We need a Mars-style rover with a robotic arm and gripper. The buyer is a university team that enters a desert rover contest, and we build one rover a year, for each season. It drives by radio with the crew out of sight, picks tools up off the ground, carries them, and works knobs and switches on an equipment panel. The rules cap it at 50 kg ready to drive. The site is hot, dry and very dusty.

It has to go through a 1 m gate, straddle a 180 mm rock under the body, climb a 20° slope and do 2.5 km/h on the flat. All wheels should stay on the ground when one of them stands on a 200 mm hump. The arm should hold 5 kg half a metre in front of the wheels, work from the ground up to 1 m, and still swing that load when parked on a 15° side slope. The gripper takes things up to 80 mm across and turns knobs that need 2 N m. A run lasts 1.5 hours on the 25.9 V lithium packs that the team's chargers suit. The video aerials must stand at least 1 m up. Anyone beside the rover must be able to kill all the motors with one push.

Money is tight, so keep it at the cheap end for a machine like this, and make it something students can repair in a tent with hand tools. We have the usual university workshop: printers, welding, lathes, mills, a router, saws and a sheet-metal bench. Shops in town do casting, moulding, cutting, plating, gears, springs, forging and circuit boards.

# The design

**What the desert and the 50 kg limit ask**

I take 55 kg as the loaded weight, or 540 N.

- Climbing 20°: 540 × sin 20° = 185 N, plus about 50 N of rolling drag in sand, makes 235 N.
- Hump: 200 mm under one wheel of a 780 mm wheelbase tilts that side by 15°.
- Arm: 5 kg at 1.05 m from the shoulder is 51 N m. The arm's own 8.5 kg adds about 50 N m, so the shoulder must hold 101 N m.
- Swinging that on a 15° side slope: 101 × sin 15° = 26 N m.

**Layout choices**

| Question | Chosen | Alternative | Why it loses |
|---|---|---|---|
| Running gear | Four wheels on two rockers | Six wheels | Two more driven wheels add about 7 kg |
| | | Four wheels on a rigid frame | One wheel lifts on the hump; the other three give 200 N of the 235 N needed |
| Linking the rockers | Bar across the body | Geared shaft between the pivots | The shaft would run through the turntable's bearing housing |
| Steering | Sides at different speeds | Steered wheels | Four more motors and pivots |
| Arm joints | Rod actuators | Gearmotors in the joints | A 10 N m, 1.3 kg gearmotor needs a further 10:1 stage at the shoulder; a 1 kg actuator does it alone |

**Wheels that pull and hold**

Each 300 mm wheel has a worm gearmotor of 10 N m at 50 rpm. Four give 4 × 10 / 0.15 = 267 N, and the speed is 0.79 m/s. The worm also holds the rover on a slope.

Turning on the spot costs more. With a friction of 0.6, a wheel that scrubs under a quarter of the weight can draw up to 0.6 × 135 N × 0.15 m = 12 N m. That is above the rating but below the 25 N m stall, so turns must be short.

The axle runs in a bearing on each side of the wheel, in a welded fork. The motor therefore gives torque only.

**Keeping four wheels down and the body level**

The rockers are 35 × 35 × 1.2 mm stainless tube and swing ±20° on sealed bearings. If one rear wheel carries half the rover, the tube sees 270 N × 470 mm = 127 N m. At a 22 mm lightening hole that is about 80 MPa.

Cranks 43.5 mm high and two link rods join the rockers to the bar. A full load ahead adds 49 N × 1.1 m / (2 × 43.5 mm), about 620 N in each link. The cranks are short, so the bar is deep and 10 mm thick. I still expect the gripper to sink about 11 mm under 5 kg.

**An arm that bows round its actuators**

The joints are a turntable, shoulder, elbow, wrist pitch and wrist roll. The upper arm is three 60 × 25 mm tubes welded into a bow. This sets the shoulder actuator's upper pin well behind the line from shoulder to elbow, and the rod keeps a lever of at least 59 mm over 97° of travel. With that pin on the line, the lever would fall to 14 mm with the arm lowered.

| Axis | Needed at the worst place | Available |
|---|---|---|
| Turntable | 26 N m on 15° | 36 N m after losses: 10 N m motor, 18 to 72 teeth |
| Shoulder | 101 N m / 59 mm = 1710 N to hold, about 1900 N to lift | 2000 N |
| Elbow | 45 N m / 44 mm = 1020 N | 1500 N |
| Wrist pitch | 12 N m / 41 mm = 290 N | 1500 N |
| Wrist roll | 2 N m | 2.4 N m after losses: 0.7 N m motor, 10 to 36 teeth |

The screws and worms lock themselves, so they hold without power. Only the roll can be back-driven, and its load hangs near the axis.

Two taper roller bearings carry the turntable. Their rollers sit 33 mm apart, so 101 N m puts about 3 kN on each. End sensors stop the swing at ±90°, and rubber buffers at ±100°. Left open, the gear and pinion would draw in fingers and grit, so a printed guard covers them from above and all round; below, a slit stays open on each side of the bed. It is split in two halves, which come off sideways after two screws each, with the arm in place.

**Gripping through a rolling wrist**

A rod on the roll axis moves both fingers. Its nut is a threaded bronze sleeve, turned by a chain from a motor beside the axis; a second chain rolls the hand. The rod's 28 mm of travel opens the jaws to about 90 mm at the narrowest. A pull of 700 N closes them with about 145 N before friction, and rubber facings need about 41 N to hold 5 kg.

Rolling the hand alone would move the rod, so the controller turns the sleeve with it. The rod also takes the fingers' side load, an estimated 190 MPa, so it is hardened stainless 420.

**Pieces for a run of one**

No piece earns a mould or a die. Most shapes come from bar, tube and sheet, and bearing seats in welded parts are cut after welding.

| Pieces | Material | Process | What it asks of the shape |
|---|---|---|---|
| Rockers, forks, arm links, wheel frames | Stainless 304 | Saw, laser, roll, TIG weld | Thin tube, with plates under the lugs |
| Hubs, axles, hinge pins, fork and pivot bosses | Stainless 304 | Turning | Plain diameters |
| Body frame, link rods | Aluminium 6061 | Saw, drill; frame welded | One 25 mm square tube for the rails |
| Turntable bed, differential bar, finger plates | Aluminium 6061 | Laser | Flat outlines |
| Turntable housing, hand block | Aluminium 6061 | Turning, milling | Bearing seats reached from an end |
| Panels, lid, battery cover | Aluminium 5052 | Laser, fold | Few bends, tapping screws |
| Floor, deck, battery tray | ASA sheet | Routing | Flat |
| Radio box; finger pads, mast collar, gear guard | PA12; PETG | Nylon powder; filament printing | Bosses and ports built in |
| Gear, pinion, spindle | Steel C45 | Turning; hobbing for the teeth | Standard module 2 |
| Treads, finger facings | Natural rubber | Laser | Flat strips, wrapped and glued |

Motors, actuators, bearings, chains, cameras, drivers and switchgear are bought.

**Power, stop button and cables**

Two 10 Ah packs hold 518 Wh, which allows 345 W on average for 1.5 hours. Three stop buttons in series open a contactor ahead of every motor driver. One is on the back, between the rear wheels, which is out of reach from beside the arm, so each side has one too. The side buttons sit 403 mm up, where a rocker at full swing still passes almost 5 mm below them. The radio box's fan is fed from before the contactor, so a second contact in each button cuts it. Radio and cameras are fed from there too and stay alive.

Wheel cables leave through glands and run along the rockers. Arm cables follow the links, with free loops at the joints. The video transmitters sit in a fan-cooled box on the mast.

**Building it and opening it again**

1. Weld the frames and links, then bore and ream their seats.
2. Build each wheel into its fork. The axle's pin is driven in and out through two rim holes.
3. Fit the turntable, its gear's guard and the differential bar, then the floor with its electronics, the panels, the battery box and the mast.
4. Add rockers, links and forks, then the stop buttons on the sides.
5. Pin on the arm, then fit its actuators and set their end switches.
6. Put the packs in through their hatch.

**Check against the brief**

| Target | Verdict |
|---|---|
| 50 kg | Missed: about 48 kg before cables, and I expect the cables to take it somewhat over. All of it must be weighed, with the chain guards, covers, sheets and lips asked for below, and the excess cut from the steel, first with rim bands of 1 mm instead of 1.5 mm, which saves about 1.1 kg on the four wheels but needs a test on rocks |
| 1 m gate | Met: 828 mm over the forks |
| 180 mm rock | Met: 214 mm under the turntable motor's cable in the middle; nearer the wheels the motor cables loop at 185 mm and the gearboxes hang at 114 mm |
| 200 mm hump | Met: the body takes up half of the 15°, so each rocker swings about 7.5° of its 20° |
| 20° slope | Torque met, 267 N against 235 N; grip in sand to be tested |
| 2.5 km/h | Met: 2.8 km/h |
| 5 kg, 0.5 m ahead | To be tested: reaches 0.6 m, but lifting leaves the shoulder only 5% in hand |
| Ground to 1 m | Met: the wrist comes down to 205 mm and below, with the fingertips 213 mm under it; the hand can point level at 1.1 m |
| Swing on 15° | Torque met, 26 of 36 N m; tipping with the loaded arm out downhill to be tested; if an uphill wheel lifts, the wheels must be set wider apart, for which the gate leaves room |
| 80 mm grip, 2 N m knob | Met: 90 mm, 2.4 N m; whether the jaws slip on small knobs is to be tested |
| 1.5 h at 25.9 V | Voltage met; time to be tested, as steady driving at full rating would last under an hour; if a run averages more than 345 W, it needs larger packs |
| Video aerials at 1 m | Met: their sockets stand at 1.09 m |
| Driving out of sight | Radio and cameras are fitted; range to be tested, as the control aerial's tip stands at only 0.62 m; if the link drops, that aerial must go up the mast |
| One-push stop | Met: a button on each side and one on the back each cut every wheel and arm motor and the radio box's fan; the side buttons' contacts still need the cover asked for below; whether the video transmitters stand the heat without the fan is to be tested |
| Dust and heat | Missed: the turntable's gear has its guard, but both chains and the boards on the deck are open, which makes repair easy but needs daily cleaning. The side buttons' contacts are open too, ahead of the bulkhead, and must get a closed cover, as grit could jam them. Under the gear's teeth a slit up to 6.5 mm wide is left on each side of the bed, which a lip 1 mm thick at the guard's foot must close. The electronics box has a gap 26 mm high at the back, between cross tube and rear wall outside each rear rail; a folded sheet that clears the differential bar must shut it. Foam strips must shut two slits there, 5 mm high between rear wall and lid and 6 mm wide between cross tube and bar tie. The chains must get guards against fingers and grit, and the boards a cover, tested for heat. Only about 1.5 mm lies between the roll chain and the turning hand, so room for a guard has to be worked out there first. The cover's shape has to be worked out round the aerials, the cables and the arm; the shoulder's end switch must then stop the arm sooner on its way back, as it now leans almost onto the boards. How hot the packs and the wheel driver get in their boxes in full sun isn't shown and has to be worked out. The model that follows has none of the changes still asked for in this table and must not be released without them |
| Cheap, tent repairs | Not costed, which must be done before release; wheels, motors and arm joints come off with screws and pins, but a broken weld has to go back to the workshop. That stays open: the team must be asked whether it will carry spare forks, rockers and arm links |

design.py (build123d, millimetres) builds the pieces and their assembly, and ends with product, the parts list, where each made piece names the folder of its shop programs. Its other words: bodies: what moves as one, the first standing still; joins: how the copies of a body hold; joints: a tree, each at 0 in the pose drawn; stops: copies that meet at the end of a range; loops: pins that close a linkage; couples: gears, screws, belts and cables; rolls: how it runs on the floor; cables: drawn only; order: each copy with the way it comes from, and how far; show: about six seconds of the product at work; along: threaded on before the wire is fixed; yearly: how many are made in a year; spec: the ratings, loads, sizes and flows of such a product; drives: what moves each axis; tools: tool points with their payload. Part 1 of 5:

FILE: design.py
"""Four-wheel rocker rover with a five-axis arm and a two-finger gripper. The arm end, toward -x, is the front."""
import math
from collections import defaultdict

from build123d import *


# ---- Stock. Box tubes are (across, high, wall), round tubes (diameter, wall).
TUBE_R = 2.5
FORK_TUBE, ROCKER_TUBE, FRAME_TUBE = (35, 15, 1.2), (35, 35, 1.2), (25, 25, 2)
ARM_TUBE, FOREARM_TUBE, CAMERA_TUBE = (60, 25, 1.5), (20, 35, 1.5), (10, 20, 1.2)
PLATE, LUG, SHEET, PLASTIC = 4, 5, 1.5, 6
BEND_R, CORNER_R = 2, 3.5  # inside a fold, and a milled corner
TIGHT, BEARING_TIGHT, SLIP = 0.03, 0.02, 0.02  # interference of a pin or bush and of a ball bearing; what comes off a shaft that slides in
CLEAR = {2.5: 2.9, 3: 3.4, 4: 4.5, 5: 5.5, 6: 6.6, 8: 9, 2.9: 3.2, 3.9: 4.3}  # clearance holes by screw
PILOT = {2.9: 2.3, 3.9: 3.1}  # for tapping screws
BEARINGS = {"626": (6, 10.2, 19, 6), "3003": (17, 22.5, 35, 14), "6804": (20, 23.8, 32, 7), "6903": (17, 21.2, 30, 7)}  # bore, over the inner ring, outside, width

# ---- Wheels
WHEELBASE, TRACK, WHEEL_R, WHEEL_W = 780, 680, 150, 90
GRIP_T, TREAD_T, BAND_T = 1, 3, 1.5
TREAD_R = WHEEL_R - GRIP_T
BAND_R = TREAD_R - TREAD_T
RIM_HOLE, RIM_HOLES, RIM_ROW = 30, 20, 13
GROOVE, DIAMONDS, DIAMOND_ROWS = (17, 1), 50, 8
SPOKE_TUBE, SPOKES, SPOKE_R, SPOKE_ANGLE = (10, 1), 6, 84, 35
RING_R, RING_Z = BAND_R - BAND_T - SPOKE_TUBE[0] / 2, (WHEEL_W - SPOKE_TUBE[0]) / 2
COPE_R, COPE_DEEP = SPOKE_TUBE[0] / 2 + 0.1, 1.7  # a spoke's end is notched to lie round the rim ring
HUB_D, HUB_L, AXLE_D, AXLE_PLAY, AXLE_PIN = 24, 94, 17, 0.03, 5
AXLE_ENDS, AXLE_COLLAR, SOCKET_DEEP, KEYWAY_L, RUN_OUT = (-55, 63), (21, 2), 26, 21, 4
AXLE_HOLLOW = (12, 60)  # lightens its outboard half, which carries no torque
SHIM = (17, 24, 1)  # DIN 988, picked to take up what the welded fork leaves beside the hub

# ---- Worm gearmotor of the wheels and the turntable
MOTOR_SHAFT, MOTOR_SHAFT_L, MOTOR_KEY, MOTOR_PCD, MOTOR_BOLTS = 10, 28, 3, 50.8, (30, 150, 270)
KEY_TOP = MOTOR_SHAFT / 2 + 1.4  # keyway to DIN 6885
WORM_OFF, WORM_Z, CAN_D, CAN_FROM, CAN_TO = -36, -45, 63, 42, 122
WORM_WHEEL, MOTOR_NOSE = (58, 11), 20

# ---- Forks, measured from the wheel's middle; +y is inboard
FORK_GAP, FORK_FOOT, FORK_KNEE, PAD_T, PAD_L, FORK_BOLT = 59, -19, 50, 6, 50, 9
BOSS_D, BOSS_L = 35, 11
MOTOR_FLANGE, MOTOR_COLLAR = (64, 5), (26, 8)  # of the boss between plate and motor
MOTOR_PLATE_R, MOTOR_PLATE_TOP = 36, 120
FORK_LUG, FORK_LUG_Z, FORK_LUG_HOLE = (48, 14), 183, 12  # below and above its hole

# ---- Rockers and differential
ROCKER_L, ROCKER_Z = 830, 343.5
ROCKER_HOLE, ROCKER_PITCH, ROCKER_HOLES = 22, 47.5, range(-3, 9)  # counted from the pivot
WINDOW, WINDOW_X = (22, 16), -288
PIVOT_X, PIVOT_Z, PIVOT_BOSS_D, PIVOT_BOSS_L, ROCK = -80, 304, 44, 48, 20
BOW_TUBE, BOW_R, BOW_ANGLE = (12, 1), 105, 42
PLUG_L, PLUG_PIN = 48, (7, 8)  # the side screw's distance from the end and above the middle
STOP_X, STOP_PIN, STOP_COLLAR, STOP_CAP = 45, 20, 24, (26, 14)
# The differential holds the body in pitch. 5 kg at full reach puts 620 N into each link, which tips the body half a degree.
CRANK_T, CRANK_R, CRANK_W, CRANK_TOP = 8, 43.5, 112, (32, 55)
BAR_X, BAR_T, BAR_SIDES, BAR_END, BALL_SPACER = 236, 10, (25, 100), 12, 4  # its sides lie ahead of and behind its pivot
BAR_HOLES = ((70, 50), (48, 120), (32, 178), (20, 222))  # diameter, and distance from the middle
BAR_TUBE, BAR_BOSS, BAR_BUSH, BAR_FLOAT = (50, 25, 2), 25, (16, 18, 12, 24), 0.2  # the pivot lies level with the links, so that they don't tip the bar
BALL_W, LINK_ROD, LINK_HEX, LINK_THREAD = 12, 260, 13, 20
CROWN_Z = ROCKER_Z - ROCKER_TUBE[1] / 2 - PAD_T - FORK_TUBE[1] / 2 - WHEEL_R
OUTER_Y, INNER_Y = -FORK_GAP - FORK_TUBE[1] / 2, FORK_GAP + PLATE + FORK_TUBE[1] / 2
CRANK_Y = (TRACK - ROCKER_TUBE[0]) / 2 - CRANK_T
LINK_Y = CRANK_Y - BALL_SPACER - BALL_W / 2

# ---- Frame
FRAME_Y, FRAME_Z, FRAME_ENDS = 283, 311.5, (-180, 205)
BLOCK_L, BLOCK_H = 120, 45
CROSS_X, REAR_Y, REAR_END = (-167.5, 52.5, 192.5), 170, 465
FRAME = FRAME_TUBE[0]
FRAME_TOP, FRAME_LOW, RAIL_Y = FRAME_Z + FRAME / 2, FRAME_Z - FRAME / 2, FRAME_Y - FRAME / 2
CROSS_L, TIE_L, REAR_TOP = 2 * (FRAME_Y - FRAME), 2 * REAR_Y - FRAME, FRAME_TOP + FRAME
REAR_FROM = CROSS_X[1] - FRAME / 2
RAILS = {"front": (FRAME_ENDS[0], PIVOT_X - BLOCK_L / 2), "rear": (PIVOT_X + BLOCK_L / 2, FRAME_ENDS[1])}
CROSS_SCREWS = (-220, -110, 110, 220)
STUB_IN, STUB_COLLAR = FRAME - 0.5, 23.5

# ---- Electronics box and battery box
BOX_LOW, BOX_TOP, SEAM_X, PANEL_END, BOX_END, FLANGE, PANEL_T = 296, 432, -61, 208, 252, 20, 2
WING_Y, DECK_INSET = 215, 4
PANEL_SCREWS, WING_SCREWS, LID_SCREWS = (-10, 90, 190), (-170, -148), (-40, 75, 190)
STRAP, STRAP_PITCH, STRAP_AT = (36, 20), 20, (77, 417)  # under the lid's edge
SEAM_STRAP, SEAM_PITCH, SEAM_Z, SCREW_PAIR = (42, 22), 30, 411, 11
FRONT_TABS, LATCH = [(FRAME_ENDS[0] + 8, z) for z in (416, 336)], (6, 421)
WALL_FROM, WALL_Z, WALL_SCREWS = 190, (REAR_TOP + 1, BOX_TOP - 5), ((201, 365), (201, 410))
GROMMET_HOLE, GROMMET_BORE = 28, 22
BULKHEAD_HOLES, REAR_HOLES, WHEEL_HOLES = ((50, 395), (190, 385)), ((-20, 392), (20, 392)), ((-245, 385), (245, 385))
FLOOR_HOLES = ((77, -188), (77, 188), (110, -194))
LID_HOLES, LID_HOLE = ((148, -124), (165, 42)), 36
LID_WINDOWS_X, LID_WINDOWS_Y = (54, 240), ((-258, -152), (-100, 18), (68, 258))  # under the deck
FLOOR_END = 252
COVER_X, COVER_Z, COVER_SCREWS = (260, 472), (328, 425), (290, 435)
COVER_Y = REAR_Y + FRAME / 2 + SHEET
VOLTS = 25.9
BATTERY, BATTERY_AT, STRAP_W, STRAP_FOOT = (135, 75, 68), ((350, -100), (350, 100)), 40, 16
FOAM, FOAM_ROOM, XT60, XT60_AT = (40, 60, 3), 2, (16, 8, 8), (42, 46)
HATCH_WAY, HATCH, HATCH_SCREWS = (279, 386, 421, 45, 157), (266, 390.5, 435, 38, 163), ((272.5, 428), 110)  # front, notch, back, half widths of the notch and in all
HATCH_TAB = (50, 18)
CLINCH_HOLE, GLAND_HOLE = 5.4, 16.2
SHELF_X, SHELF_SCREWS = (264, 426), (275, 410)
STOP_AT, SWITCH_AT, BUTTON_HOLE = (-90, 388), (90, 388), 22.3  # panel holes of the 22 mm button and of the main switch
SIDE_STOP_AT = (-113, 403)  # x and z on each wing, so high that a rocker at full swing passes below the button's head
DECK_TOP = BOX_TOP + PANEL_T + PLASTIC
FOOT_H, LUG_H, PCB = 5.5, 3.5, 1.6
# Modules: size, pitch of their screws, where each stands, and on what. Only those on the deck show.
MODULES = {"Arm driver": ((62, 84), (54, 76), ((112, -12), (95, -108), (205, -185)), "deck"), "Control board": ((70, 120), (62, 112), ((205, -55),), "deck"),
           "Whip antenna": ((44, 24), (34, 0), ((88, 200),), "deck"), "Satellite receiver": ((44, 24), (34, 0), ((220, 60),), "deck"),
           "Corner camera": ((24, 44), (0, 34), ((-85, 248),), "deck"), "Main fuse": ((80, 24), (68, 0), ((335, -29), (335, 29)), "tray"), "Logic fuse": ((48, 16), (38, 0), ((335, 0),), "tray"),
           "Contactor": ((86, 44), (74, 0), ((128, -230),), "floor"), "Precharger": ((56, 20), (46, 0), ((150, -196),), "floor"), "Wheel driver": ((90, 76), (82, 68), ((122, -114),), "floor"),
           "Fuse block": ((110, 40), (100, 0), ((122, -50),), "floor"), "Bus bar": ((110, 20), (100, 0), ((122, -14),), "floor"), "Power board": ((100, 90), (92, 82), ((122, 48),), "floor"),
           "Converter": ((86, 50), (76, 0), ((122, 126),), "floor"), "Radio": ((100, 50), (90, 0), ((122, 232),), "floor")}
WAYS, WAY_PITCH = 6, 14  # of the fuse block and of the bus bar
# The computer hangs inside the rear wall by the 58 x 49 holes of 85 x 56 boards, with 100 free in front of its jacks
COMPUTER, COMPUTER_PITCH, COMPUTER_AT, STANDOFF = (85, 56), (58, 49), (80, 390), 12
JACK_X, JACK_DEEP, JACKS = 54.5, 10, {"network": (18, 21, 16, 13.5), "control": (-1, 17, 14, 15.5), "receiver": (-19, 17, 14, 15.5)}  # place across the board, depth, width, height
# Sockets of the two boards, from their middles
POWER_SOCKETS = {"supply": (38, 0), "monitor": (20, 38), 1: (-40, 25), 2: (-40, 0), 3: (-40, -25)}
CONTROL_SOCKETS = {1: (-29, 42), 2: (-29, 22), 3: (-29, 2), "roll": (-29, -22), "grip": (-29, -40),
                   "shoulder": (29, 44), "elbow": (29, 31), "wrist": (29, 18), "wheels": (29, 5), "monitor": (29, -7), "far": (29, -24), "near": (29, -40)}
DOME_AT, DOME_PITCH, EYE_AT = (125, -215), 76, (214, -248)
CAPACITOR, CAPACITOR_X = (50, 105), 268

# ---- Emergency stop
BUTTON_D, BUTTON_COLLAR, BUTTON_COLLAR_H, BUTTON_HEAD, BUTTON_HEAD_H, BUTTON_RISE, BUTTON_TRAVEL = 22, 29.5, 11, 40, 19, 39, 5
BUTTON_PANEL, BUTTON_MAX_PANEL, BUTTON_NUT, BUTTON_NUT_H = 2, 5, 29, 6
BUTTON_DEEP, BUTTON_BLOCK_W, BUTTON_BLOCK_L, BUTTON_SCREW = 47, 10, 38, 5.5  # behind the panel's front; the contact block and its screws

# ---- Mast
MAST_X, MAST_TUBE, MAST_TOP, MAST_STUB, MAST_SCREW_Z = 441, (25, 1.5), 1600, (21.8, 125), 460
CONDUIT_X, CONDUIT_TUBE, CONDUIT_LOW, RISER_TUBE, RISER_L = 410, (20, 2), 504, (15.9, 1.5), 115
COLLAR, COLLAR_X, COLLAR_SCREW = (72, 64, 24), 428, 24
RADIO_BOX, RADIO_X, RADIO_Z, RADIO_WALL, FACE_T = (82, 112, 122), 344, 966, 2.5, 3
RADIO_RIB_L, RADIO_PORT, RADIO_PORT_AT, RADIO_BLOCK, RADIO_BLOCK_Z = 42, 12, (48, 107), (22, 5, 30), 85
FAN_D, FAN_PITCH, FAN_PROUD, FAN_FLANGE = 80, 71.5, 11, 11  # 80 x 80 x 25
HOSE_AT, HOSE_D = (404, 21), 11
AERIALS = ((383, 30), (400, -38))
FLAG_Z, FLAG_H, FLAG_TAPE = 1234, 285, 12

# ---- Turntable
TURN_X, YAW = -105, 6
BED_T, BED_W = 8, 140
BED_TOP = FRAME_TOP + BED_T
MODULE, GEAR_TEETH, PINION_TEETH, GEAR_W, GEAR_WEB, BACKLASH = 2, 72, 18, 16, 4, 0.15
GEAR_Z, PINION_X = BED_TOP + 2, TURN_X + MODULE * (GEAR_TEETH + PINION_TEETH) / 2
PINION_W, PINION_HUB, PINION_HUB_D = 19.2, 5, 18
GEAR_PCD, GEAR_HOLE, GEAR_HOLE_R = 44, 20, 49
# A rib under the gear passes over an end sensor at 90 degrees either way, and meets a buffer 10 degrees later, before the cables pull tight
RIB_W, RIB_ANGLE, RIB_FILLET, BUFFER_R, SENSED, SWING = 16, 202.5, 6.5, 53, 90, 100
BUFFER, SENSOR, SENSOR_GAP = (17, 10), (8, 30), 1
SEAL, SEAL_GAP = (30, 47, 7), 1.5  # DIN 3760 AS
GUARD, GUARD_BOSS = (76.5, 22.5, 2.5, 1.6, 26.4), (83, 7, 4)  # inner radii round gear and pinion, wall, roof, height; its screws' distance from the axis, their bosses' radius and floor
HOUSING_D, HOUSING_Z, HOUSING_FLANGE, HOUSING_PCD = 58, (265, 330), (88, 8), 74
TAPER_BORE = 20  # bore
TAPER_OD = 47  # outside diameter
TAPER_T = 15.25  # width in all, back to back
TAPER_B = 14  # width of the inner ring
TAPER_CW = 12  # width of the outer ring
TAPER_RI = 1  # inner ring: corner radius at the back, smallest
TAPER_RO = 1.0  # outer ring: corner radius at the back, smallest
TAPER_ROLLER = 6.3  # roller diameter, middle
TAPER_N = 14  # rollers
TAPER_ANGLE = 13.134  # outer raceway from the axis
TAPER_LEAN = 11.067  # roller axis from the shaft's axis
TAPER_APEX = -77.809  # height where the cones meet
TAPER_S = 87.262  # from there to the roller's middle
SPINDLE_NECK, SPINDLE_FLANGE, SPINDLE_PILOT, SPINDLE_END = SEAL[0], 60, 16, 238
TURRET_Z, TURRET_T, TURRET_X, NOSE_X = 360, 6, (-75, 44), (-108, -32)
NOSE_POST = ((-108, 372), (-90, 372), (-101, 438), (-117, 438))
TURRET_TOP = TURRET_Z + TURRET_T


def polar(start, length, angle):
    return start[0] + length * math.cos(math.radians(angle)), start[1] + length * math.sin(math.radians(angle))


def minus(a, b):
    return a[0] - b[0], a[1] - b[1]


def heading(a, b):
    return math.degrees(math.atan2(b[1] - a[1], b[0] - a[0]))


def turned_by(point, angle):
    return polar((0, 0), math.hypot(*point), heading((0, 0), point) + angle)


# ---- Arm, in its own plane: (ahead of or behind the turntable's axis, height). Links are (length, slope).
SHOULDER = (0, 401)
ARM_LINKS, FOREARM_LINKS = ((228, 39), (262, 91), (228, 143)), ((70, 186), (196, 222), (161, 268))
OVERHANG, WRIST_OVERHANG, BRIDGE_OFF = 16, 12, (-56, 10)
ARM_HOLE, ARM_ROW, ARM_PITCH = 20, 12, 25
ARM_HOLES = ((50, range(7)), (38, (0, 1, 2, 3, 4, 5, 6)), (28, (0, 1, 2, 5, 6)))  # first hole, and which are cut
PIN_D, SLEEVE_D, BUSH, SIDE_PLAY = 10, 18, (10, 12, 10, 18), 0.2  # bush: bore, outside, length, flange
CHEEK_Y, EAR_Y = ARM_TUBE[0] / 2 + 1 + SIDE_PLAY, FOREARM_TUBE[0] / 2 + 1 + SIDE_PLAY
ARM_NODES = [SHOULDER]
for link in ARM_LINKS:
    ARM_NODES.append(polar(ARM_NODES[-1], *link))
ELBOW = ARM_NODES[-1]
FOREARM_NODES = [(ELBOW[0] + BRIDGE_OFF[0], ELBOW[1] + BRIDGE_OFF[1])]
for link in FOREARM_LINKS:
    FOREARM_NODES.append(polar(FOREARM_NODES[-1], *link))
WRIST = FOREARM_NODES[-1]
SHOULDER_CHEEK = ((-48, TURRET_TOP - SHOULDER[1]), (42, TURRET_TOP - SHOULDER[1]), (42, 11), (0, 35), (-48, 11))
ELBOW_CHEEK = ((-43, 42), (2, 47), (22, 34), (28, 15), (16, -9), (-20, -38), (-43, -40), (-64, -1))
WRIST_TILT, LEVER = 8, (-73, 0)
# Rod actuators: stroke, rear pin, front pin, place across the arm, side of the motor
EYE_W, EYE_GAP, EYE_PIN, LUG_R, ROD_D, DEAD_LENGTH = 19.6, 20, 6, 10, 20, 115
WRIST_Y, STUB = -33, (52, 58, 9)  # the stub's length above its pin, slope, and length below the pin
ACTUATORS = {"Shoulder": (175, (145, 765), (-97, 402), 0, 1), "Elbow": (200, (2, 866), (-251, 667), 0, -1),
             "Wrist": (150, (-122, 938), tuple(w + v for w, v in zip(WRIST, turned_by(LEVER, -WRIST_TILT))), WRIST_Y, 1)}
# Each rod's working travel from where it stands, to which its end switches are set: 97 degrees at the shoulder, 94 at the elbow and 86 at the wrist.
TRAVELS = {"Shoulder": (-126, 19), "Elbow": (-5, 108), "Wrist": (-72, 24)}
# Rated and stalled force, and speed. The shoulder's is geared lower: 5 kg at full reach asks 1710 N of it, and 1900 N to lift.
THRUSTS = {"Shoulder": (2000, 2600, 4.5), "Elbow": (1500, 2000, 6), "Wrist": (1500, 2000, 6)}
FOREARM_LUG = (46, 137)
KNEE, LUG_PAD = (61, 29, 3), (44, 55, 3)  # a plate in each mitre of the upper arm, and one under each pair of lugs, keep its thin walls flat
KNEE_BACK = KNEE[2] / 2 / math.cos(math.radians((ARM_LINKS[1][1] - ARM_LINKS[0][1]) / 2))
ARM_TIES = ((0, 130), (1, 60), (1, 200), (2, 22), (2, 150))  # link, and distance along it


# ---- Wrist and gripper, measured from the wrist pin; the gripper points to -z
CHAIN_PITCH, CHAIN_ROLLER, TOOTH_T = 6.35, 3.3, 2.5  # 04C
ROLL_CHAIN, GRIP_CHAIN = (10, 36, 46), (16, 16, 32)  # teeth of the driver and the follower, links


def pitch_r(teeth):
    return CHAIN_PITCH / 2 / math.sin(math.pi / teeth)


def chain_span(n1, n2, links):
    """The distance between the sprockets at which the chain is taut, the lean of its runs and their length in pitches."""
    lean = 0
    for _ in range(40):
        run = (links - n1 * (0.5 + lean / math.pi) - n2 * (0.5 - lean / math.pi)) / 2
        lean = math.atan2(pitch_r(n1) - pitch_r(n2), run * CHAIN_PITCH)
    return run * CHAIN_PITCH / math.cos(lean), math.degrees(lean), run


WRIST_T, WRIST_TOP, WRIST_X, WRIST_ENDS = 3, -32, (-44, 18), (-92, 70)
ROLL_AT, CHAIN_SLACK, CHAIN_SET = (-12, 0), 0.2, 2  # the grip chain has its slack built in; the roll motor slides in slots
ROLL_MOTOR_AT, GRIP_MOTOR_AT = polar(ROLL_AT, chain_span(*ROLL_CHAIN)[0], -90), polar(ROLL_AT, chain_span(*GRIP_CHAIN)[0] - CHAIN_SLACK, 103)
SPUR_OFF, SPUR_PCD, PLANET_PCD = 7, 31, 28
RISER_X, RISER_TOP, RISER_Y = 13, 35, (31, 70)
WRIST_LOW = WRIST_TOP - WRIST_T
# Wrist and hand each hold a double-row angular contact bearing, which takes the hand's tilt and the grip's thrust
WRIST_BOSS_D, WRIST_BOSS_L, WRIST_BOSS_PCD, WRIST_HOLE = 52, 16, 44, 25
SPUR_NOSE, ROLL_FLANGE, ROLL_BRACKET, ROLL_SHAFT_L = 12, (50, 4), (24, 25), 42
GRIP_CHAIN_Z, HAND_TOP = -56, -66
HAND, HAND_STEP, HAND_FILLET, HAND_SCREW = (78, 25, 20), (42, 4), 5.5, 16
ROOT, CENTRE, KNUCKLE = (31, -78), (0, -112), (49, -162)
FACING_T, FACING_LOW, FACING_WRAP, JAW_R = 3, -100, 24, 4  # rubber on each tip, which goes on round the jaw's corner
JAW = ((FACING_T + 0.2, -84), (26, -56))  # the corner, and the end of the slope behind it
FINGER = ((5, -6), (44, -41), (57, -47), (56, -56), (9, -101), (JAW[0][0], -101), *JAW, (22, -38), (-1, -12))
PAD_SCREWS = ((13, -85), (30, -67))
PAD = ((38, -66), (9, -99), (JAW[0][0], -99), *JAW)
FINGER_PIN, FINGER_LINK, TONGUE, TONGUE_TOP, GRIP_TRAVEL, GRIP_THREAD = 5, (14, 10), 7.6, 11, 28, (8, 1.25)
FINGER_Y = (TONGUE / 2 + 0.1, -TONGUE / 2 - 0.2 - 2 * PLATE)  # inner face of the one plate, outer face of the other
FINGER_GAP, LINK_OFF = FINGER_Y[0] - FINGER_Y[1] - PLATE, (FINGER_Y[0] + FINGER_Y[1] + PLATE) / 2
SLEEVE_L, SLEEVE_FLANGE, SLEEVE_BORE, SLEEVE_SCREW = 54, (21.5, 2.5), 12.5, 6  # the set screw lies so far below the chain
PUSH_ROD = (14, 17, 48)  # head's diameter, pin to thread, thread
CAMERA_END, CAMERA_TILT, CAMERA_PAD, CAMERA_AT = -140, 25, (62, 36), 28
CAMERA_SCREWS, CAMERA_BAR_SCREW = ((12, -11.5), (12, 11.5)), -67

MIN, MAX = (Align.CENTER, Align.CENTER, Align.MIN), (Align.CENTER, Align.CENTER, Align.MAX)
CUT = Mode.SUBTRACT
X, Y, Z = Vector(1, 0, 0), Vector(0, 1, 0), Vector(0, 0, 1)


def at(origin, z=Z, x=None):
    return Location(Plane(origin, z_dir=z, x_dir=x or (Y if abs(Vector(z).X) > 0.9 else X)))


def ring_of(radius, angles, centre=(0, 0)):
    return [polar(centre, radius, angle) for angle in angles]


def feet(name):
    dx, dy = MODULES[name][1]
    return sorted({(i * dx / 2, j * dy / 2) for i in (-1, 1) for j in (-1, 1)})


def pair(x, z):
    return [(x, z + s * SCREW_PAIR / 2) for s in (-1, 1)]


def seat_sizes(bearing):
    """The radii of a bearing's seat and of the shoulder for its outer ring, and its width. A small bearing has less play to lose, and sits half as tight."""
    _, inner, outside, width = BEARINGS[bearing]
    tight = BEARING_TIGHT if outside > 20 else BEARING_TIGHT / 2
    return (outside - tight) / 2, round((outside + inner) / 2) / 2, width


def module_screws(base):
    return [(x + u, y + v) for name, (_, _, places, on) in MODULES.items() if on == base for x, y in places for u, v in feet(name)]


# ================================================================ Common shapes
def box_tube(size, length, start=0, end=0, holes=()):
    """A box tube along x, its ends bevelled about y. Holes are (diameter, point, direction, depth), drilled from the point."""
    w, h, wall = size
    with BuildPart() as tube:
        with BuildSketch(Plane.YZ.offset(-h)):
            RectangleRounded(w, h, TUBE_R)
            RectangleRounded(w - 2 * wall, h - 2 * wall, TUBE_R - wall, mode=CUT)
        extrude(amount=length + 2 * h)
        split(bisect_by=Plane((0, 0, 0), z_dir=(1, 0, -math.tan(math.radians(start)))))
        split(bisect_by=Plane((length, 0, 0), z_dir=(-1, 0, math.tan(math.radians(end)))))
        for d, point, way, depth in holes:
            with Locations(at(point, way)):
                Cylinder(d / 2, depth, align=MIN, mode=CUT)
    return tube.part


def round_tube(size, length):
    with BuildPart() as tube:
        with BuildSketch():
            Circle(size[0] / 2)
            Circle(size[0] / 2 - size[1], mode=CUT)
        extrude(amount=length)
    return tube.part


def bowed_tube(size, straights, radius, angle):
    """A tube bent once through twice the angle, between two straights. It sags toward -z, with the bottom of its centre line at the origin."""
    tangents = [polar((0, radius), radius, s * angle - 90) for s in (-1, 1)]
    start, end = polar(tangents[0], straights[0], 180 - angle), polar(tangents[1], straights[1], angle)
    with BuildPart() as tube:
        with BuildLine(Plane.XZ) as path:
            Line(start, tangents[0])
            ThreePointArc(tangents[0], (0, 0), tangents[1])
            Line(tangents[1], end)
        with BuildSketch(Plane((start[0], 0, start[1]), z_dir=Rot(0, angle, 0).x_axis.direction)):
            Circle(size[0] / 2)
            Circle(size[0] / 2 - size[1], mode=CUT)
        sweep(path=path.wire())
    return tube.part


def turned(*profile):
    """A body of revolution about z from its outline of (radius, height)."""
    with BuildPart() as body:
        with BuildSketch(Plane.XZ):
            Polygon(*profile, align=None)
        revolve(axis=Axis.Z)
    return body.part


def bush(bore, outside, length, edge=0.3):
    r, R = bore / 2, outside / 2
    return turned((r + edge, 0), (R - edge, 0), (R, edge), (R, length - edge), (R - edge, length), (r + edge, length), (r, length - edge), (r, edge))


def flat(outline, thickness, holes=(), corner=0):
    """A plate from its corners or a sketch; holes are (diameter, [centres])."""
    with BuildPart() as plate:
        with BuildSketch() as face:
            if isinstance(outline, Sketch):
                add(outline)
            else:
                Polygon(*outline, align=None)
            if corner:
                fillet(face.vertices(), corner)
            for d, centres in holes:
                with Locations(*centres):
                    Circle(d / 2, mode=CUT)
        extrude(amount=thickness, dir=Z)
    return plate.part


def oblong(x0, x1, y0, y1):
    return (x0, y0), (x1, y0), (x1, y1), (x0, y1)


def eyed(radius, a, b):
    """The outline of a lug: round about the origin, running out to a foot from a to b, anticlockwise."""
    left, right = (polar((0, 0), radius, heading((0, 0), p) + s * math.degrees(math.acos(radius / math.hypot(*p)))) for p, s in ((a, -1), (b, 1)))
    with BuildSketch() as lug:
        Circle(radius)
        Polygon(left, a, b, right, align=None)
    return lug.sketch


def folded(points, thickness):
    """The section of a bent sheet from the corners of its middle line."""
    with BuildSketch() as section:
        with BuildLine():
            FilletPolyline(*points, radius=BEND_R + thickness / 2)
        trace(line_width=thickness)
    return section.sketch.clean()


# ================================================================ Wheel
RIM_HOLE_AT = [(360 * (k + 0.5) / RIM_HOLES, RIM_ROW * (-1) ** k) for k in range(RIM_HOLES)]
PIN_ANGLE, PIN_Z = RIM_HOLE_AT[4]  # in line with two opposite holes of the rim, through which the pin is driven in and out
CROSS_HOLE = Rot(0, 0, PIN_ANGLE) * at((0, 0, PIN_Z), X)
SPOKE_END = polar((RING_R, RING_Z), -COPE_R, SPOKE_ANGLE)
SPOKE_HALF = (SPOKE_END[0] - HUB_D / 2 - SPOKE_TUBE[0] / 2 * math.sin(math.radians(SPOKE_ANGLE))) / 2
SPOKE_STRAIGHT = (SPOKE_HALF - SPOKE_R * math.sin(math.radians(SPOKE_ANGLE))) / math.cos(math.radians(SPOKE_ANGLE))
SPOKE_SAG = polar(polar((0, SPOKE_R), SPOKE_R, SPOKE_ANGLE - 90), SPOKE_STRAIGHT, SPOKE_ANGLE)[1]
SPOKE_STRAIGHTS, COPE_AT = (SPOKE_STRAIGHT, SPOKE_STRAIGHT + COPE_DEEP), polar((SPOKE_HALF, SPOKE_SAG), COPE_R, SPOKE_ANGLE)
HUB_FOOT = (HUB_D / 2, SPOKE_END[1] - SPOKE_TUBE[0] / 2 * math.cos(math.radians(SPOKE_ANGLE)))
HUB_BRIM = polar(HUB_FOOT, SPOKE_TUBE[0], 90 - SPOKE_ANGLE)


def pierced_band(radius, thickness):
    with BuildPart() as band:
        Cylinder(radius, WHEEL_W)
        Cylinder(radius - thickness, WHEEL_W, mode=CUT)
        with Locations(*[Rot(0, 0, angle) * at((radius, 0, z), X) for angle, z in RIM_HOLE_AT]):
            Cylinder(RIM_HOLE / 2, 16, mode=CUT)
    return band.part


def make_rim_band():
    return pierced_band(BAND_R, BAND_T)


def make_tread():
    return pierced_band(TREAD_R, TREAD_T)


def grooves():
    """Angle, height and slant of each groove that leaves a web to the round holes and to the seam."""
    pitch = 2 * math.pi * WHEEL_R / DIAMONDS
    grid = [((k + row % 2 / 2) * pitch, (row - (DIAMOND_ROWS - 1) / 2) * pitch / 2, 45 * (-1) ** row) for row in range(DIAMOND_ROWS) for k in range(1 - row % 2, DIAMONDS - row % 2)]
    holes = [(math.radians(angle) * WHEEL_R, z) for angle, z in RIM_HOLE_AT]
    clear = lambda x, z, slant: all(math.dist(polar((x, z), s * GROOVE[0] / 2, slant), hole) > RIM_HOLE / 2 + 2 for hole in holes for s in (-1, 0, 1))
    return [(math.degrees(x / WHEEL_R), z, slant) for x, z, slant in grid if clear(x, z, slant)]


def make_tread_grip():  # the diamond face is a layer of its own
    with BuildPart() as grip:
        add(pierced_band(WHEEL_R, GRIP_T))
        with Locations(*[Rot(0, 0, angle) * at((WHEEL_R, 0, z), X) * Rot(0, 0, slant) for angle, z, slant in grooves()]):
            Box(*GROOVE, 4 * GRIP_T, mode=CUT)
    return grip.part


def make_rim_ring():  # its ends are butt welded
    with BuildPart() as ring:
        Torus(RING_R, SPOKE_TUBE[0] / 2)
        Torus(RING_R, SPOKE_TUBE[0] / 2 - SPOKE_TUBE[1], mode=CUT)
    return ring.part


def make_spoke():
    with BuildPart() as spoke:
        add(bowed_tube(SPOKE_TUBE, SPOKE_STRAIGHTS, SPOKE_R, SPOKE_ANGLE))
        with Locations(at((COPE_AT[0], 0, COPE_AT[1]), Y)):
            Cylinder(COPE_R, 2 * SPOKE_TUBE[0], mode=CUT)
    return spoke.part


def make_hub():
    """Flared at each end, square to the spokes that are welded there."""
    r, half, land = AXLE_D / 2, HUB_L / 2, BEARINGS["6903"][1] / 2 - 0.1
    end = (HUB_FOOT, HUB_BRIM, (HUB_BRIM[0], half - 3.5), (HUB_BRIM[0] - 1, half - 2.5), (land, half - 2.5), (land, half), (r + 0.4, half), (r, half - 0.4))
    with BuildPart() as hub:
        add(turned(*end, *[(x, -z) for x, z in reversed(end)]))
        with Locations(CROSS_HOLE):
            Cylinder(AXLE_PIN / 2, HUB_D + 2, mode=CUT)
    return hub.part


def make_axle():  # tight in the inboard bearing; it slides through the hub on anti-seize paste until its collar stops it
    (low, top), r, seat, s = AXLE_ENDS, (AXLE_D - AXLE_PLAY) / 2, AXLE_D / 2 + 0.005, MOTOR_SHAFT / 2
    floor, collar, hub, ring, (hollow, deep) = top - SOCKET_DEEP, AXLE_COLLAR[0] / 2, HUB_L / 2, HUB_L / 2 + AXLE_COLLAR[1], AXLE_HOLLOW
    with BuildPart() as axle:
        add(turned((0, low + deep + 0.3 * hollow), (hollow / 2, low + deep), (hollow / 2, low + 0.4), (hollow / 2 + 0.4, low), (r - 0.6, low), (r, low + 0.6), (r, hub), (collar, hub), (collar, ring),
                   (seat, ring), (seat, top - 0.6), (seat - 0.6, top), (s + 0.4, top), (s, top - 0.4), (s, floor), (0, floor - 3)))
        with Locations(CROSS_HOLE):
            Cylinder(AXLE_PIN / 2, HUB_D, mode=CUT)
        with Locations((KEY_TOP / 2, 0, top)):
            Box(KEY_TOP, MOTOR_KEY, KEYWAY_L, align=MAX, mode=CUT)
        with Locations(at((0, 0, top - KEYWAY_L), X)):
            Cylinder(RUN_OUT / 2, AXLE_D, align=MIN, mode=CUT)  # the keyway's tool runs out here
    return axle.part


# ================================================================ Fork
OUTER_LEG = (FORK_TUBE, CROWN_Z - FORK_FOOT, 0, 45, ())
INNER_LEG = (FORK_TUBE, CROWN_Z - FORK_KNEE, -45, 0, ())
CROWN = (FORK_TUBE, INNER_Y - OUTER_Y, -45, 45, [(CLEAR[6], (-OUTER_Y, s * FORK_BOLT, FORK_TUBE[1] / 2), -Z, 4) for s in (-1, 1)])
FORK_BOLTS = [(-FORK_BOLT, 0), (FORK_BOLT, 0)]


def make_outer_leg():
    return box_tube(*OUTER_LEG)


def make_inner_leg():
    return box_tube(*INNER_LEG)


def make_fork_crown():
    return box_tube(*CROWN)


def make_fork_pad():
    return flat(oblong(-FORK_TUBE[0] / 2, FORK_TUBE[0] / 2, -PAD_L / 2, PAD_L / 2), PAD_T, [(6, FORK_BOLTS)], 3)


def make_motor_plate():
    top = FORK_TUBE[0] / 2
    return flat(eyed(MOTOR_PLATE_R, (top, MOTOR_PLATE_TOP), (-top, MOTOR_PLATE_TOP)), PLATE, [(BOSS_D, [(0, 0)]), (CLEAR[6], ring_of(MOTOR_PCD / 2, MOTOR_BOLTS))])


def bearing_boss(outside, length, bearing, both_ends):
    """A ring with a bearing's seat at its top, or at both ends, and a shoulder for the outer ring."""
    R, (s, land, width) = outside / 2, seat_sizes(bearing)
    low = [(land, width), (s, width), (s, 0.4), (s + 0.4, 0)] if both_ends else [(land, 0)]
    return turned((R - 0.4, 0), (R, 0.4), (R, length - 0.4), (R - 0.4, length), (s + 0.4, length), (s, length - 0.4), (s, length - width), (land, length - width), *low)


def make_fork_boss():  # its seat is bored after welding, through the motor plate's hole
    return bearing_boss(BOSS_D, BOSS_L, "6903", False)


MOTOR_SPIGOT = FORK_GAP + PLATE - HUB_L / 2 - AXLE_COLLAR[1]


def make_motor_boss():
    """Sits in the motor plate, holds the inboard bearing and centres the motor by its nose. The plate's back lies on z = 0."""
    (s, land, width), spigot, top, nose = seat_sizes("6903"), BOSS_D / 2 - SLIP, MOTOR_SPIGOT, MOTOR_NOSE / 2
    (flange, thick), collar, low = MOTOR_FLANGE, MOTOR_COLLAR[0] / 2, -MOTOR_FLANGE[1] - MOTOR_COLLAR[1]
    with BuildPart() as boss:
        add(turned((nose + 0.5, low), (collar - 0.5, low), (collar, low + 0.5), (collar, -thick), (flange / 2, -thick), (flange / 2, 0), (spigot, 0), (spigot, top - 0.6), (spigot - 0.6, top),
                   (s + 0.4, top), (s, top - 0.4), (s, top - width), (land, top - width), (land, top - width - 2), (nose, top - width - 2), (nose, low + 0.5)))
        with Locations(*ring_of(MOTOR_PCD / 2, MOTOR_BOLTS)):
            Cylinder(CLEAR[6] / 2, thick, align=MAX, mode=CUT)
    return boss.part


def make_fork_lug():
    with BuildSketch() as outline:
        Polygon(*oblong(-FORK_TUBE[0] / 2, FORK_TUBE[0] / 2, -FORK_LUG[0], FORK_LUG[1]), align=None)
        fillet(outline.vertices().group_by(Axis.Y)[-1], FORK_LUG_HOLE)
    return flat(outline.sketch, PLATE, [(FORK_LUG_HOLE, [(0, 0)])])


# ================================================================ Rocker and differential
ROCKER_HOLE_X = [ROCKER_L / 2 + PIVOT_X + k * ROCKER_PITCH for k in ROCKER_HOLES]
ROCKER_LOW, BOW_LOW = ROCKER_Z - ROCKER_TUBE[1] / 2, PIVOT_Z - (PIVOT_BOSS_D + BOW_TUBE[0]) / 2
BOW_H, BOW_TANGENT, BOW_SLOPE = ROCKER_LOW - BOW_LOW, polar((0, BOW_R), BOW_R, BOW_ANGLE - 90), math.radians(BOW_ANGLE)
BOW_FOOT = BOW_TANGENT[0] + (BOW_H - BOW_TANGENT[1]) / math.tan(BOW_SLOPE)
BOW_STRAIGHT = math.ceil(math.dist(BOW_TANGENT, (BOW_FOOT, BOW_H)) + BOW_TUBE[0] / 2 / math.tan(BOW_SLOPE))  # before its ends are mitred
ROCKER = (ROCKER_TUBE, ROCKER_L, 0, 0,
          [(CLEAR[6], ((ROCKER_L + s * WHEELBASE) / 2 + x, 0, ROCKER_TUBE[1] / 2), -Z, ROCKER_TUBE[1] + 2) for s in (-1, 1) for x, _ in FORK_BOLTS]
          + [(CLEAR[4], (ROCKER_L - PLUG_PIN[0], ROCKER_TUBE[0] / 2, PLUG_PIN[1]), -Y, ROCKER_TUBE[0] + 2)]
          + [(CLEAR[4], (ROCKER_L / 2 + PIVOT_X + s * BOW_FOOT, 0, -ROCKER_TUBE[1] / 2), Z, 4) for s in (-1, 1)])  # the last two vent the bow
PLUG_W, PLUG_FORK = ROCKER_TUBE[0] - 2 * ROCKER_TUBE[2] - 0.1, (ROCKER_L - WHEELBASE) / 2


def make_rocker_tube():
    with BuildPart() as rocker:
        add(box_tube(*ROCKER))
        with BuildSketch(Plane.XZ):
            with Locations(*[(x, 0) for x in ROCKER_HOLE_X]):
                Circle(ROCKER_HOLE / 2)
            with Locations((ROCKER_L / 2 + WINDOW_X, 0)):
                RectangleRounded(*WINDOW, CORNER_R)  # round corners
        extrude(amount=ROCKER_TUBE[0], both=True, mode=CUT)
    return rocker.part


def make_rocker_plug():  # keeps the fork's screws from crushing the tube
    with BuildPart() as plug:
        with BuildSketch(Plane.YZ):
            RectangleRounded(PLUG_W, PLUG_W, 2)
        extrude(amount=PLUG_L)
        with Locations(*[(PLUG_FORK + x, 0, 0) for x, _ in FORK_BOLTS]):
            Cylinder(CLEAR[6] / 2, PLUG_W, mode=CUT)
        with Locations(at((PLUG_PIN[0], 0, PLUG_PIN[1]), Y)):
            Cylinder(2, PLUG_W, mode=CUT)
    return plug.part


def make_pivot_boss():
    return bearing_boss(PIVOT_BOSS_D, PIVOT_BOSS_L, "6804", True)


def make_bow():  # mitred to lie flat under the rocker
    with BuildPart() as bow:
        add(bowed_tube(BOW_TUBE, (BOW_STRAIGHT, BOW_STRAIGHT), BOW_R, BOW_ANGLE))
        split(bisect_by=Plane.XY.offset(BOW_H), keep=Keep.BOTTOM)
    return bow.part


def make_crank():  # at full swing a stop's cap lies in one of its two hollows
    stem, low, (top, high) = 14, ROCKER_LOW - PIVOT_Z, CRANK_TOP
    half = ((stem, 0), (stem, low), (CRANK_W / 2, low), (CRANK_W / 2, low + STOP_CAP[0] / 2 + 2), (top / 2, high))
    with BuildSketch() as outline:
        Polygon(*half, *[(-x, y) for x, y in reversed(half)], align=None)
        Circle(PIVOT_BOSS_D / 2, mode=CUT)
        with Locations(*ring_of(STOP_X, (ROCK, 180 - ROCK))):
            Circle(STOP_CAP[0] / 2, mode=CUT)
        fillet(outline.vertices().filter_by(lambda v: abs(v.X) > stem + 1 and abs(v.X) < CRANK_W / 2 - 1), 1.5)
    return flat(outline.sketch, CRANK_T, [(8.2, [(0, CRANK_R)])])


STOP_L = CRANK_Y + CRANK_T - 1 - FRAME_Y  # it ends just short of the rocker's tube


def make_stop_pin():  # pressed into the pivot block up to its collar
    r, tight, collar, cap = STOP_PIN / 2, (STOP_PIN + TIGHT) / 2, STOP_COLLAR / 2, STOP_L - STOP_CAP[1]
    return turned((0, -STUB_IN), (tight - 0.6, -STUB_IN), (tight, 1 - STUB_IN), (tight, 0), (collar, 0), (collar, cap), (r, cap), (r, STOP_L - 0.5), (r - 0.5, STOP_L), (0, STOP_L))


STUB_OUT = CRANK_Y - FRAME_Y
STUB_END = STUB_OUT + PIVOT_BOSS_L - 0.5  # short of the outer bearing's face, so that the end screw clamps the inner rings


def make_pivot_spacer():  # between the inner rings
    return bush(20.2, STUB_COLLAR, PIVOT_BOSS_L - 2 * BEARINGS["6804"][3])


def make_stub_shaft():
    r, c, end = 10 - SLIP / 2, STUB_COLLAR / 2, STUB_END
    return turned((4, -STUB_IN), (r - 0.6, -STUB_IN), (r, 0.6 - STUB_IN), (r, 0), (c, 0), (c, STUB_OUT), (r, STUB_OUT), (r, end - 0.6), (r - 0.6, end),
                  (4, end), (4, end - 18), (3.4, end - 18), (3.4, end - 22), (0, end - 24), (0, 24 - STUB_IN), (3.4, 22 - STUB_IN), (3.4, 18 - STUB_IN), (4, 18 - STUB_IN))


def make_differential_bar():  # +y is ahead
    ahead, behind = BAR_SIDES
    with BuildSketch() as outline:
        with Locations((-LINK_Y, 0), (LINK_Y, 0)):
            Circle(BAR_END)
        Polygon((-LINK_Y, -BAR_END), (0, -behind), (LINK_Y, -BAR_END), (LINK_Y, BAR_END), (0, ahead), (-LINK_Y, BAR_END), align=None)
    light = [(d, [(s * x, (ahead - behind) / 2 * (1 - x / LINK_Y)) for s in (-1, 1)]) for d, x in BAR_HOLES]
    return flat(outline.sketch, BAR_T, [(8.2, [(-LINK_Y, 0), (0, 0), (LINK_Y, 0)]), *light])


def make_link_rod():  # hexagon bar, tapped M8 at both ends
    with BuildPart() as rod:
        with BuildSketch():
            RegularPolygon(LINK_HEX / 2, 6, major_radius=False)
        extrude(amount=LINK_ROD / 2, both=True)
        with Locations(*[at(Z * s * LINK_ROD / 2, Z * s) for s in (-1, 1)]):
            add(turned((0, 0), (4, 0), (4, -LINK_THREAD), (3.4, -LINK_THREAD), (3.4, -LINK_THREAD - 4), (0, -LINK_THREAD - 6)), mode=CUT)
    return rod.part


def make_bar_sleeve():  # clamped to the bar, and turns in the tie's bushes
    return bush(8.2, BAR_BUSH[0] - SLIP, FRAME + 2 + 2 * BAR_FLOAT)


# ================================================================ Frame
def pilots(xs, way):
    """Pilot holes for tapping screws in one wall of a frame tube, the one that looks that way."""
    return [(PILOT[3.9], X * x + way * FRAME / 2, -way, 5) for x in xs]


def rail(which, screws):
    start, end = RAILS[which]
    return FRAME_TUBE, end - start, 0, 0, [hole for way in (Y, -Y) for hole in pilots([x - start for x in screws], way)]


FRONT_RAIL, SIDE_RAIL = rail("front", WING_SCREWS), rail("rear", PANEL_SCREWS)
CROSS_TUBE = (FRAME_TUBE, CROSS_L, 0, 0, [hole for way in (Y, -Z) for hole in pilots([CROSS_L / 2 + y + (way == Y) * 15 for y in CROSS_SCREWS], way)])
REAR_RAIL = (FRAME_TUBE, REAR_END - REAR_FROM, 0, 0,
             [hole for way, xs in ((Y, COVER_SCREWS), (-Y, COVER_SCREWS), (Z, SHELF_SCREWS)) for hole in pilots([x - REAR_FROM for x in xs], way)])
MAST_TIE = (FRAME_TUBE, TIE_L, 0, 0, [(4, (40, 0, -FRAME / 2), Z, 5)])
BED_X = (FRAME_ENDS[0] - TURN_X, CROSS_X[1] + FRAME / 2 - TURN_X)
HOUSING_BOLTS = ring_of(HOUSING_PCD / 2, (45, 135, 225, 315))
GUARD_SCREWS = ring_of(GUARD_BOSS[0], (45, 135, 225, 315))
TURN_MOTOR_BOLTS = ring_of(MOTOR_PCD / 2, MOTOR_BOLTS, (PINION_X - TURN_X, 0))
BUFFER_ANGLE = SWING + math.degrees(math.asin((RIB_W + BUFFER[0]) / 2 / BUFFER_R))
SENSOR_ANGLE = SENSED + math.degrees(math.asin(RIB_W / 2 / BUFFER_R))
TURN_STOPS, TURN_SENSORS = (ring_of(BUFFER_R, (RIB_ANGLE - angle, RIB_ANGLE + angle)) for angle in (BUFFER_ANGLE, SENSOR_ANGLE))
BLOCK_HOLES = [(20, [(0, 0)]), (STOP_PIN, [(-STOP_X, 0), (STOP_X, 0)])]
BAR_TIE = (BAR_TUBE, TIE_L, 0, 0, [(BAR_BOSS, (TIE_L / 2, 0, FRAME / 2), -Z, FRAME + 2), *MAST_TIE[4]])


def make_front_rail():
    return box_tube(*FRONT_RAIL)


def make_side_rail():
    return box_tube(*SIDE_RAIL)


def make_cross_tube():
    return box_tube(*CROSS_TUBE)


def make_rear_rail():
    return box_tube(*REAR_RAIL)


def make_mast_tie():
    return box_tube(*MAST_TIE)


def make_pivot_block():
    return flat(oblong(-BLOCK_L / 2, BLOCK_L / 2, -BLOCK_H / 2, BLOCK_H / 2), FRAME, BLOCK_HOLES)


def make_bar_tie():
    return box_tube(*BAR_TIE)


def make_bar_boss():
    return bush(BAR_BUSH[1], BAR_BOSS - 0.1, FRAME)


def make_mast_stub():
    (d, length) = MAST_STUB
    with BuildPart() as stub:
        add(turned((0, 0), (d / 2, 0), (d / 2, length - 1), (d / 2 - 1, length), (0, length)))
        with Locations(at((0, 0, MAST_SCREW_Z - REAR_TOP), X)):
            Cylinder(2, d + 2, mode=CUT)
    return stub.part


def make_turntable_bed():
    with BuildPart() as bed:
        add(flat(oblong(*BED_X, -BED_W / 2, BED_W / 2), BED_T, [(HOUSING_D + 0.2, [(0, 0)]), (20, [(PINION_X - TURN_X, 0)]), (5, HOUSING_BOLTS), (4, GUARD_SCREWS), (8, TURN_STOPS), (SENSOR[0], TURN_SENSORS)], 4))
        with Locations(*[(x, y, BED_T) for x, y in TURN_MOTOR_BOLTS]):
            CounterSinkHole(CLEAR[6] / 2, 6.75, counter_sink_angle=90)
    return bed.part

# ================================================================ Boxes
NOTCH_X, NOTCH_Z = RAILS["rear"][0] + 2, PIVOT_Z + BLOCK_H / 2 + 2
PANEL_OUTLINE = ((SEAM_X + 0.5, NOTCH_Z), (NOTCH_X, NOTCH_Z), (NOTCH_X, BOX_LOW), (PANEL_END, BOX_LOW))
STRAP_SCREWS = [(STRAP_AT[0] + s * STRAP_PITCH / 2, STRAP_AT[1]) for s in (-1, 1)]
WING_PILOTS = [p for x, z in (*FRONT_TABS, (SEAM_X - SEAM_PITCH / 2, SEAM_Z)) for p in pair(x, z)]
PANEL_PILOTS = [*pair(SEAM_X + SEAM_PITCH / 2, SEAM_Z), LATCH, *STRAP_SCREWS]
PANEL_HOLES = [(CLEAR[3.9], [*[(x, FRAME_Z) for x in PANEL_SCREWS], *WALL_SCREWS]), (PILOT[3.9], PANEL_PILOTS)]
LID_SCREW_IN = 12  # from the panel's outer face
LID_SCREW_AT = [(x, s * (FRAME_Y + PANEL_T - LID_SCREW_IN)) for x in LID_SCREWS for s in (-1, 1)]
FLOOR_SCREW_AT = [(x, y) for x in CROSS_X[1:] for y in CROSS_SCREWS]
DOME_SCREWS = [(DOME_AT[0], DOME_AT[1] + s * DOME_PITCH / 2) for s in (-1, 1)]
COLLAR_SCREWS = [(COLLAR_X, s * COLLAR_SCREW) for s in (-1, 1)]
STRAP_HALF, STRAP_H = BATTERY[1] / 2 + 1 + SHEET / 2, BATTERY[2] + FOAM_ROOM - PLASTIC
STRAP_SCREW = STRAP_HALF + 10


def side_panel(side):
    """x along the rover, y up, z inward."""
    with BuildPart() as panel:
        with BuildSketch(Plane.YZ.offset(SEAM_X + 0.5)):
            add(folded([(BOX_LOW, PANEL_T / 2), (BOX_TOP - PANEL_T / 2, PANEL_T / 2), (BOX_TOP - PANEL_T / 2, FLANGE)], PANEL_T))
        extrude(amount=PANEL_END - SEAM_X - 0.5)
        with Locations((NOTCH_X, NOTCH_Z, 0)):
            Box(100, 100, 10, align=(Align.MAX, Align.MAX, Align.CENTER), mode=CUT)
        for d, centres in PANEL_HOLES:
            with Locations(*centres):
                Cylinder(d / 2, 2 * PANEL_T, mode=CUT)
        with Locations(*[at((x, BOX_TOP, LID_SCREW_IN), Y) for x in LID_SCREWS]):
            Cylinder(PILOT[3.9] / 2, 3 * PANEL_T, mode=CUT)
        if side < 0:
            mirror(about=Plane.YZ, mode=Mode.REPLACE)
    return panel.part


def make_far_panel():
    return side_panel(1)


def make_near_panel():
    return side_panel(-1)


def make_wing():
    front, notch = FRAME_ENDS[0], RAILS["front"][1] - 2
    return flat(((front, BOX_LOW), (notch, BOX_LOW), (notch, NOTCH_Z), (SEAM_X - 0.5, NOTCH_Z), (SEAM_X - 0.5, BOX_TOP), (front, BOX_TOP)), PANEL_T,
                [(CLEAR[3.9], [(x, FRAME_Z) for x in WING_SCREWS]), (PILOT[3.9], WING_PILOTS), (BUTTON_HOLE, [SIDE_STOP_AT])], 1)


def make_strap():
    return flat(oblong(-STRAP[0] / 2, STRAP[0] / 2, -STRAP[1] / 2, STRAP[1] / 2), PANEL_T, [(CLEAR[3.9], [(-STRAP_PITCH / 2, 0), (STRAP_PITCH / 2, 0)])], 1.5)


def make_seam_strap():
    long, high = SEAM_STRAP
    return flat(oblong(-long / 2, long / 2, -high / 2, high / 2), PANEL_T, [(CLEAR[3.9], pair(-SEAM_PITCH / 2, 0) + pair(SEAM_PITCH / 2, 0))], 1.5)


def make_front_tab():
    return flat(oblong(-13, 8, -SEAM_STRAP[1] / 2, SEAM_STRAP[1] / 2), PANEL_T, [(CLEAR[3.9], pair(0, 0))], 1.5)


def make_lid_tab():
    with BuildSketch() as outline:
        Circle(11)
        Rectangle(22, 13, align=(Align.CENTER, Align.MIN))
    return flat(outline.sketch, PANEL_T, [(CLEAR[3.9], [(0, 0)])])


def make_bulkhead():
    """x across the rover, y up."""
    low, wide, rail_y, bed, top = FRAME_LOW + 1, FRAME_Y - 1, FRAME_Y - FRAME - 4, BED_W / 2 + 4, BOX_TOP - 5
    half = ((bed, BED_TOP + 1), (bed, low), (rail_y, low), (rail_y, FRAME_TOP + 4), (wide, FRAME_TOP + 4), (wide, top), (wide - FLANGE, top), (wide - FLANGE, BOX_TOP))
    return flat((*half, *[(-x, y) for x, y in reversed(half)]), SHEET, [(CLEAR[3.9], [(y + 15, FRAME_Z) for y in CROSS_SCREWS]), (GROMMET_HOLE, BULKHEAD_HOLES)], 1)


COMPUTER_FEET = [(i * COMPUTER_PITCH[0] / 2, j * COMPUTER_PITCH[1] / 2) for i in (-1, 1) for j in (-1, 1)]
WALL_HOLES = ((GROMMET_HOLE, REAR_HOLES), (GLAND_HOLE, WHEEL_HOLES), (CLEAR[2.5], [(u - COMPUTER_AT[0], v + COMPUTER_AT[1]) for u, v in COMPUTER_FEET]))
WALL_SECTION = [(s * (FRAME_Y - SHEET / 2), z) for s, z in ((-1, BOX_END - WALL_FROM), (-1, SHEET / 2), (1, SHEET / 2), (1, BOX_END - WALL_FROM))]


def make_rear_wall():
    """x across the rover, y up, z forward."""
    with BuildPart() as wall:
        with BuildSketch(Plane.XZ.offset(-WALL_Z[1])):
            add(folded(WALL_SECTION, SHEET))
        extrude(amount=WALL_Z[1] - WALL_Z[0])
        for d, centres in WALL_HOLES:
            with Locations(*centres):
                Cylinder(d / 2, 10, mode=CUT)
        with Locations(*[at((0, z, BOX_END - x), X) for x, z in WALL_SCREWS]):
            Cylinder(PILOT[3.9] / 2, 3 * FRAME_Y, mode=CUT)
    return wall.part


def lid_outline(inset):
    front, back, wide, wing, notch = FRAME_ENDS[0] + inset, BOX_END - inset, FRAME_Y + PANEL_T - inset, WING_Y + inset, REAR_FROM - SHEET + inset
    half = ((notch, -wing), (front, -wing), (front, -wide), (back, -wide))
    return (*half, *[(x, -y) for x, y in reversed(half)])


def make_lid():
    with BuildSketch() as outline:
        Polygon(*lid_outline(0), align=None)
        for low, high in LID_WINDOWS_Y:
            Polygon(*oblong(*LID_WINDOWS_X, low, high), align=None, mode=CUT)
    return flat(outline.sketch, PANEL_T, [(CLEAR[3.9], LID_SCREW_AT + module_screws("deck")), (GROMMET_HOLE, LID_HOLES)], 3)


def make_deck():
    return flat(lid_outline(DECK_INSET), PLASTIC, [(CLEAR[3.9], LID_SCREW_AT), (LID_HOLE, LID_HOLES), (PILOT[2.9], module_screws("deck"))], 3)


def make_floor():
    return flat(oblong(REAR_FROM, FLOOR_END, -FRAME_Y, FRAME_Y), PLASTIC,
                [(CLEAR[3.9], FLOOR_SCREW_AT), (PILOT[2.9], module_screws("floor") + DOME_SCREWS), (20, [(BAR_X, 0)]), (GLAND_HOLE, FLOOR_HOLES), (CLEAR[6], [EYE_AT])], 3)


SHELF = oblong(*SHELF_X, SHEET + 1 - COVER_Y, COVER_Y - SHEET - 1)
SHELF_SCREW_AT = [(x, s * REAR_Y) for x in SHELF_SCREWS for s in (-1, 1)]
STRAP_SCREW_AT = [(x, y + s * STRAP_SCREW) for x, y in BATTERY_AT for s in (-1, 1)]


def make_battery_shelf():
    return flat(SHELF, PANEL_T, [(CLEAR[3.9], SHELF_SCREW_AT + module_screws("tray")), (CLINCH_HOLE, STRAP_SCREW_AT)], 3)


def make_battery_tray():
    with BuildPart() as tray:
        add(flat(SHELF, PLASTIC, [(CLEAR[3.9], SHELF_SCREW_AT), (CLEAR[4], STRAP_SCREW_AT), (PILOT[2.9], module_screws("tray"))], 3))
        with BuildSketch():
            with Locations(*BATTERY_AT):
                RectangleRounded(BATTERY[0] + 1.5, BATTERY[1] + 1.5, 3)
        extrude(amount=PLASTIC, mode=CUT)
    return tray.part


STRAP_SECTION = [(s * x, z) for s, points in ((-1, 1), (1, -1))
                 for x, z in ((STRAP_HALF + STRAP_FOOT, SHEET / 2), (STRAP_HALF, SHEET / 2), (STRAP_HALF, STRAP_H + SHEET / 2))[::points]]


def make_battery_strap():
    with BuildPart() as strap:
        with BuildSketch(Plane.XZ):
            add(folded(STRAP_SECTION, SHEET))
        extrude(amount=STRAP_W / 2, both=True)
        with Locations((-STRAP_SCREW, 0), (STRAP_SCREW, 0)):
            Cylinder(CLEAR[4] / 2, 6, mode=CUT)
    return strap.part


COVER_MID, COVER_HALF, COVER_H = sum(COVER_X) / 2, (COVER_X[1] - COVER_X[0]) / 2, COVER_Z[1] - COVER_Z[0]
COVER_END_H, COVER_CORNER = COVER_Z[1] - REAR_TOP - 3, BEND_R + SHEET
# The collar's bores keep the hose and the cable off the edges of the cover's wider holes.
HATCH_SCREW_AT = [(x, s * HATCH_SCREWS[1]) for x in HATCH_SCREWS[0] for s in (-1, 1)]
COVER_TOP_HOLES = [(CLINCH_HOLE, [(x - COVER_MID, y) for x, y in HATCH_SCREW_AT]),
                   (MAST_TUBE[0] + 1, [(MAST_X - COVER_MID, 0)]), (HOSE_D + 5, [(CONDUIT_X - COVER_MID, 0), (HOSE_AT[0] - COVER_MID, -HOSE_AT[1])]), (PILOT[3.9], [(x - COVER_MID, y) for x, y in COLLAR_SCREWS])]
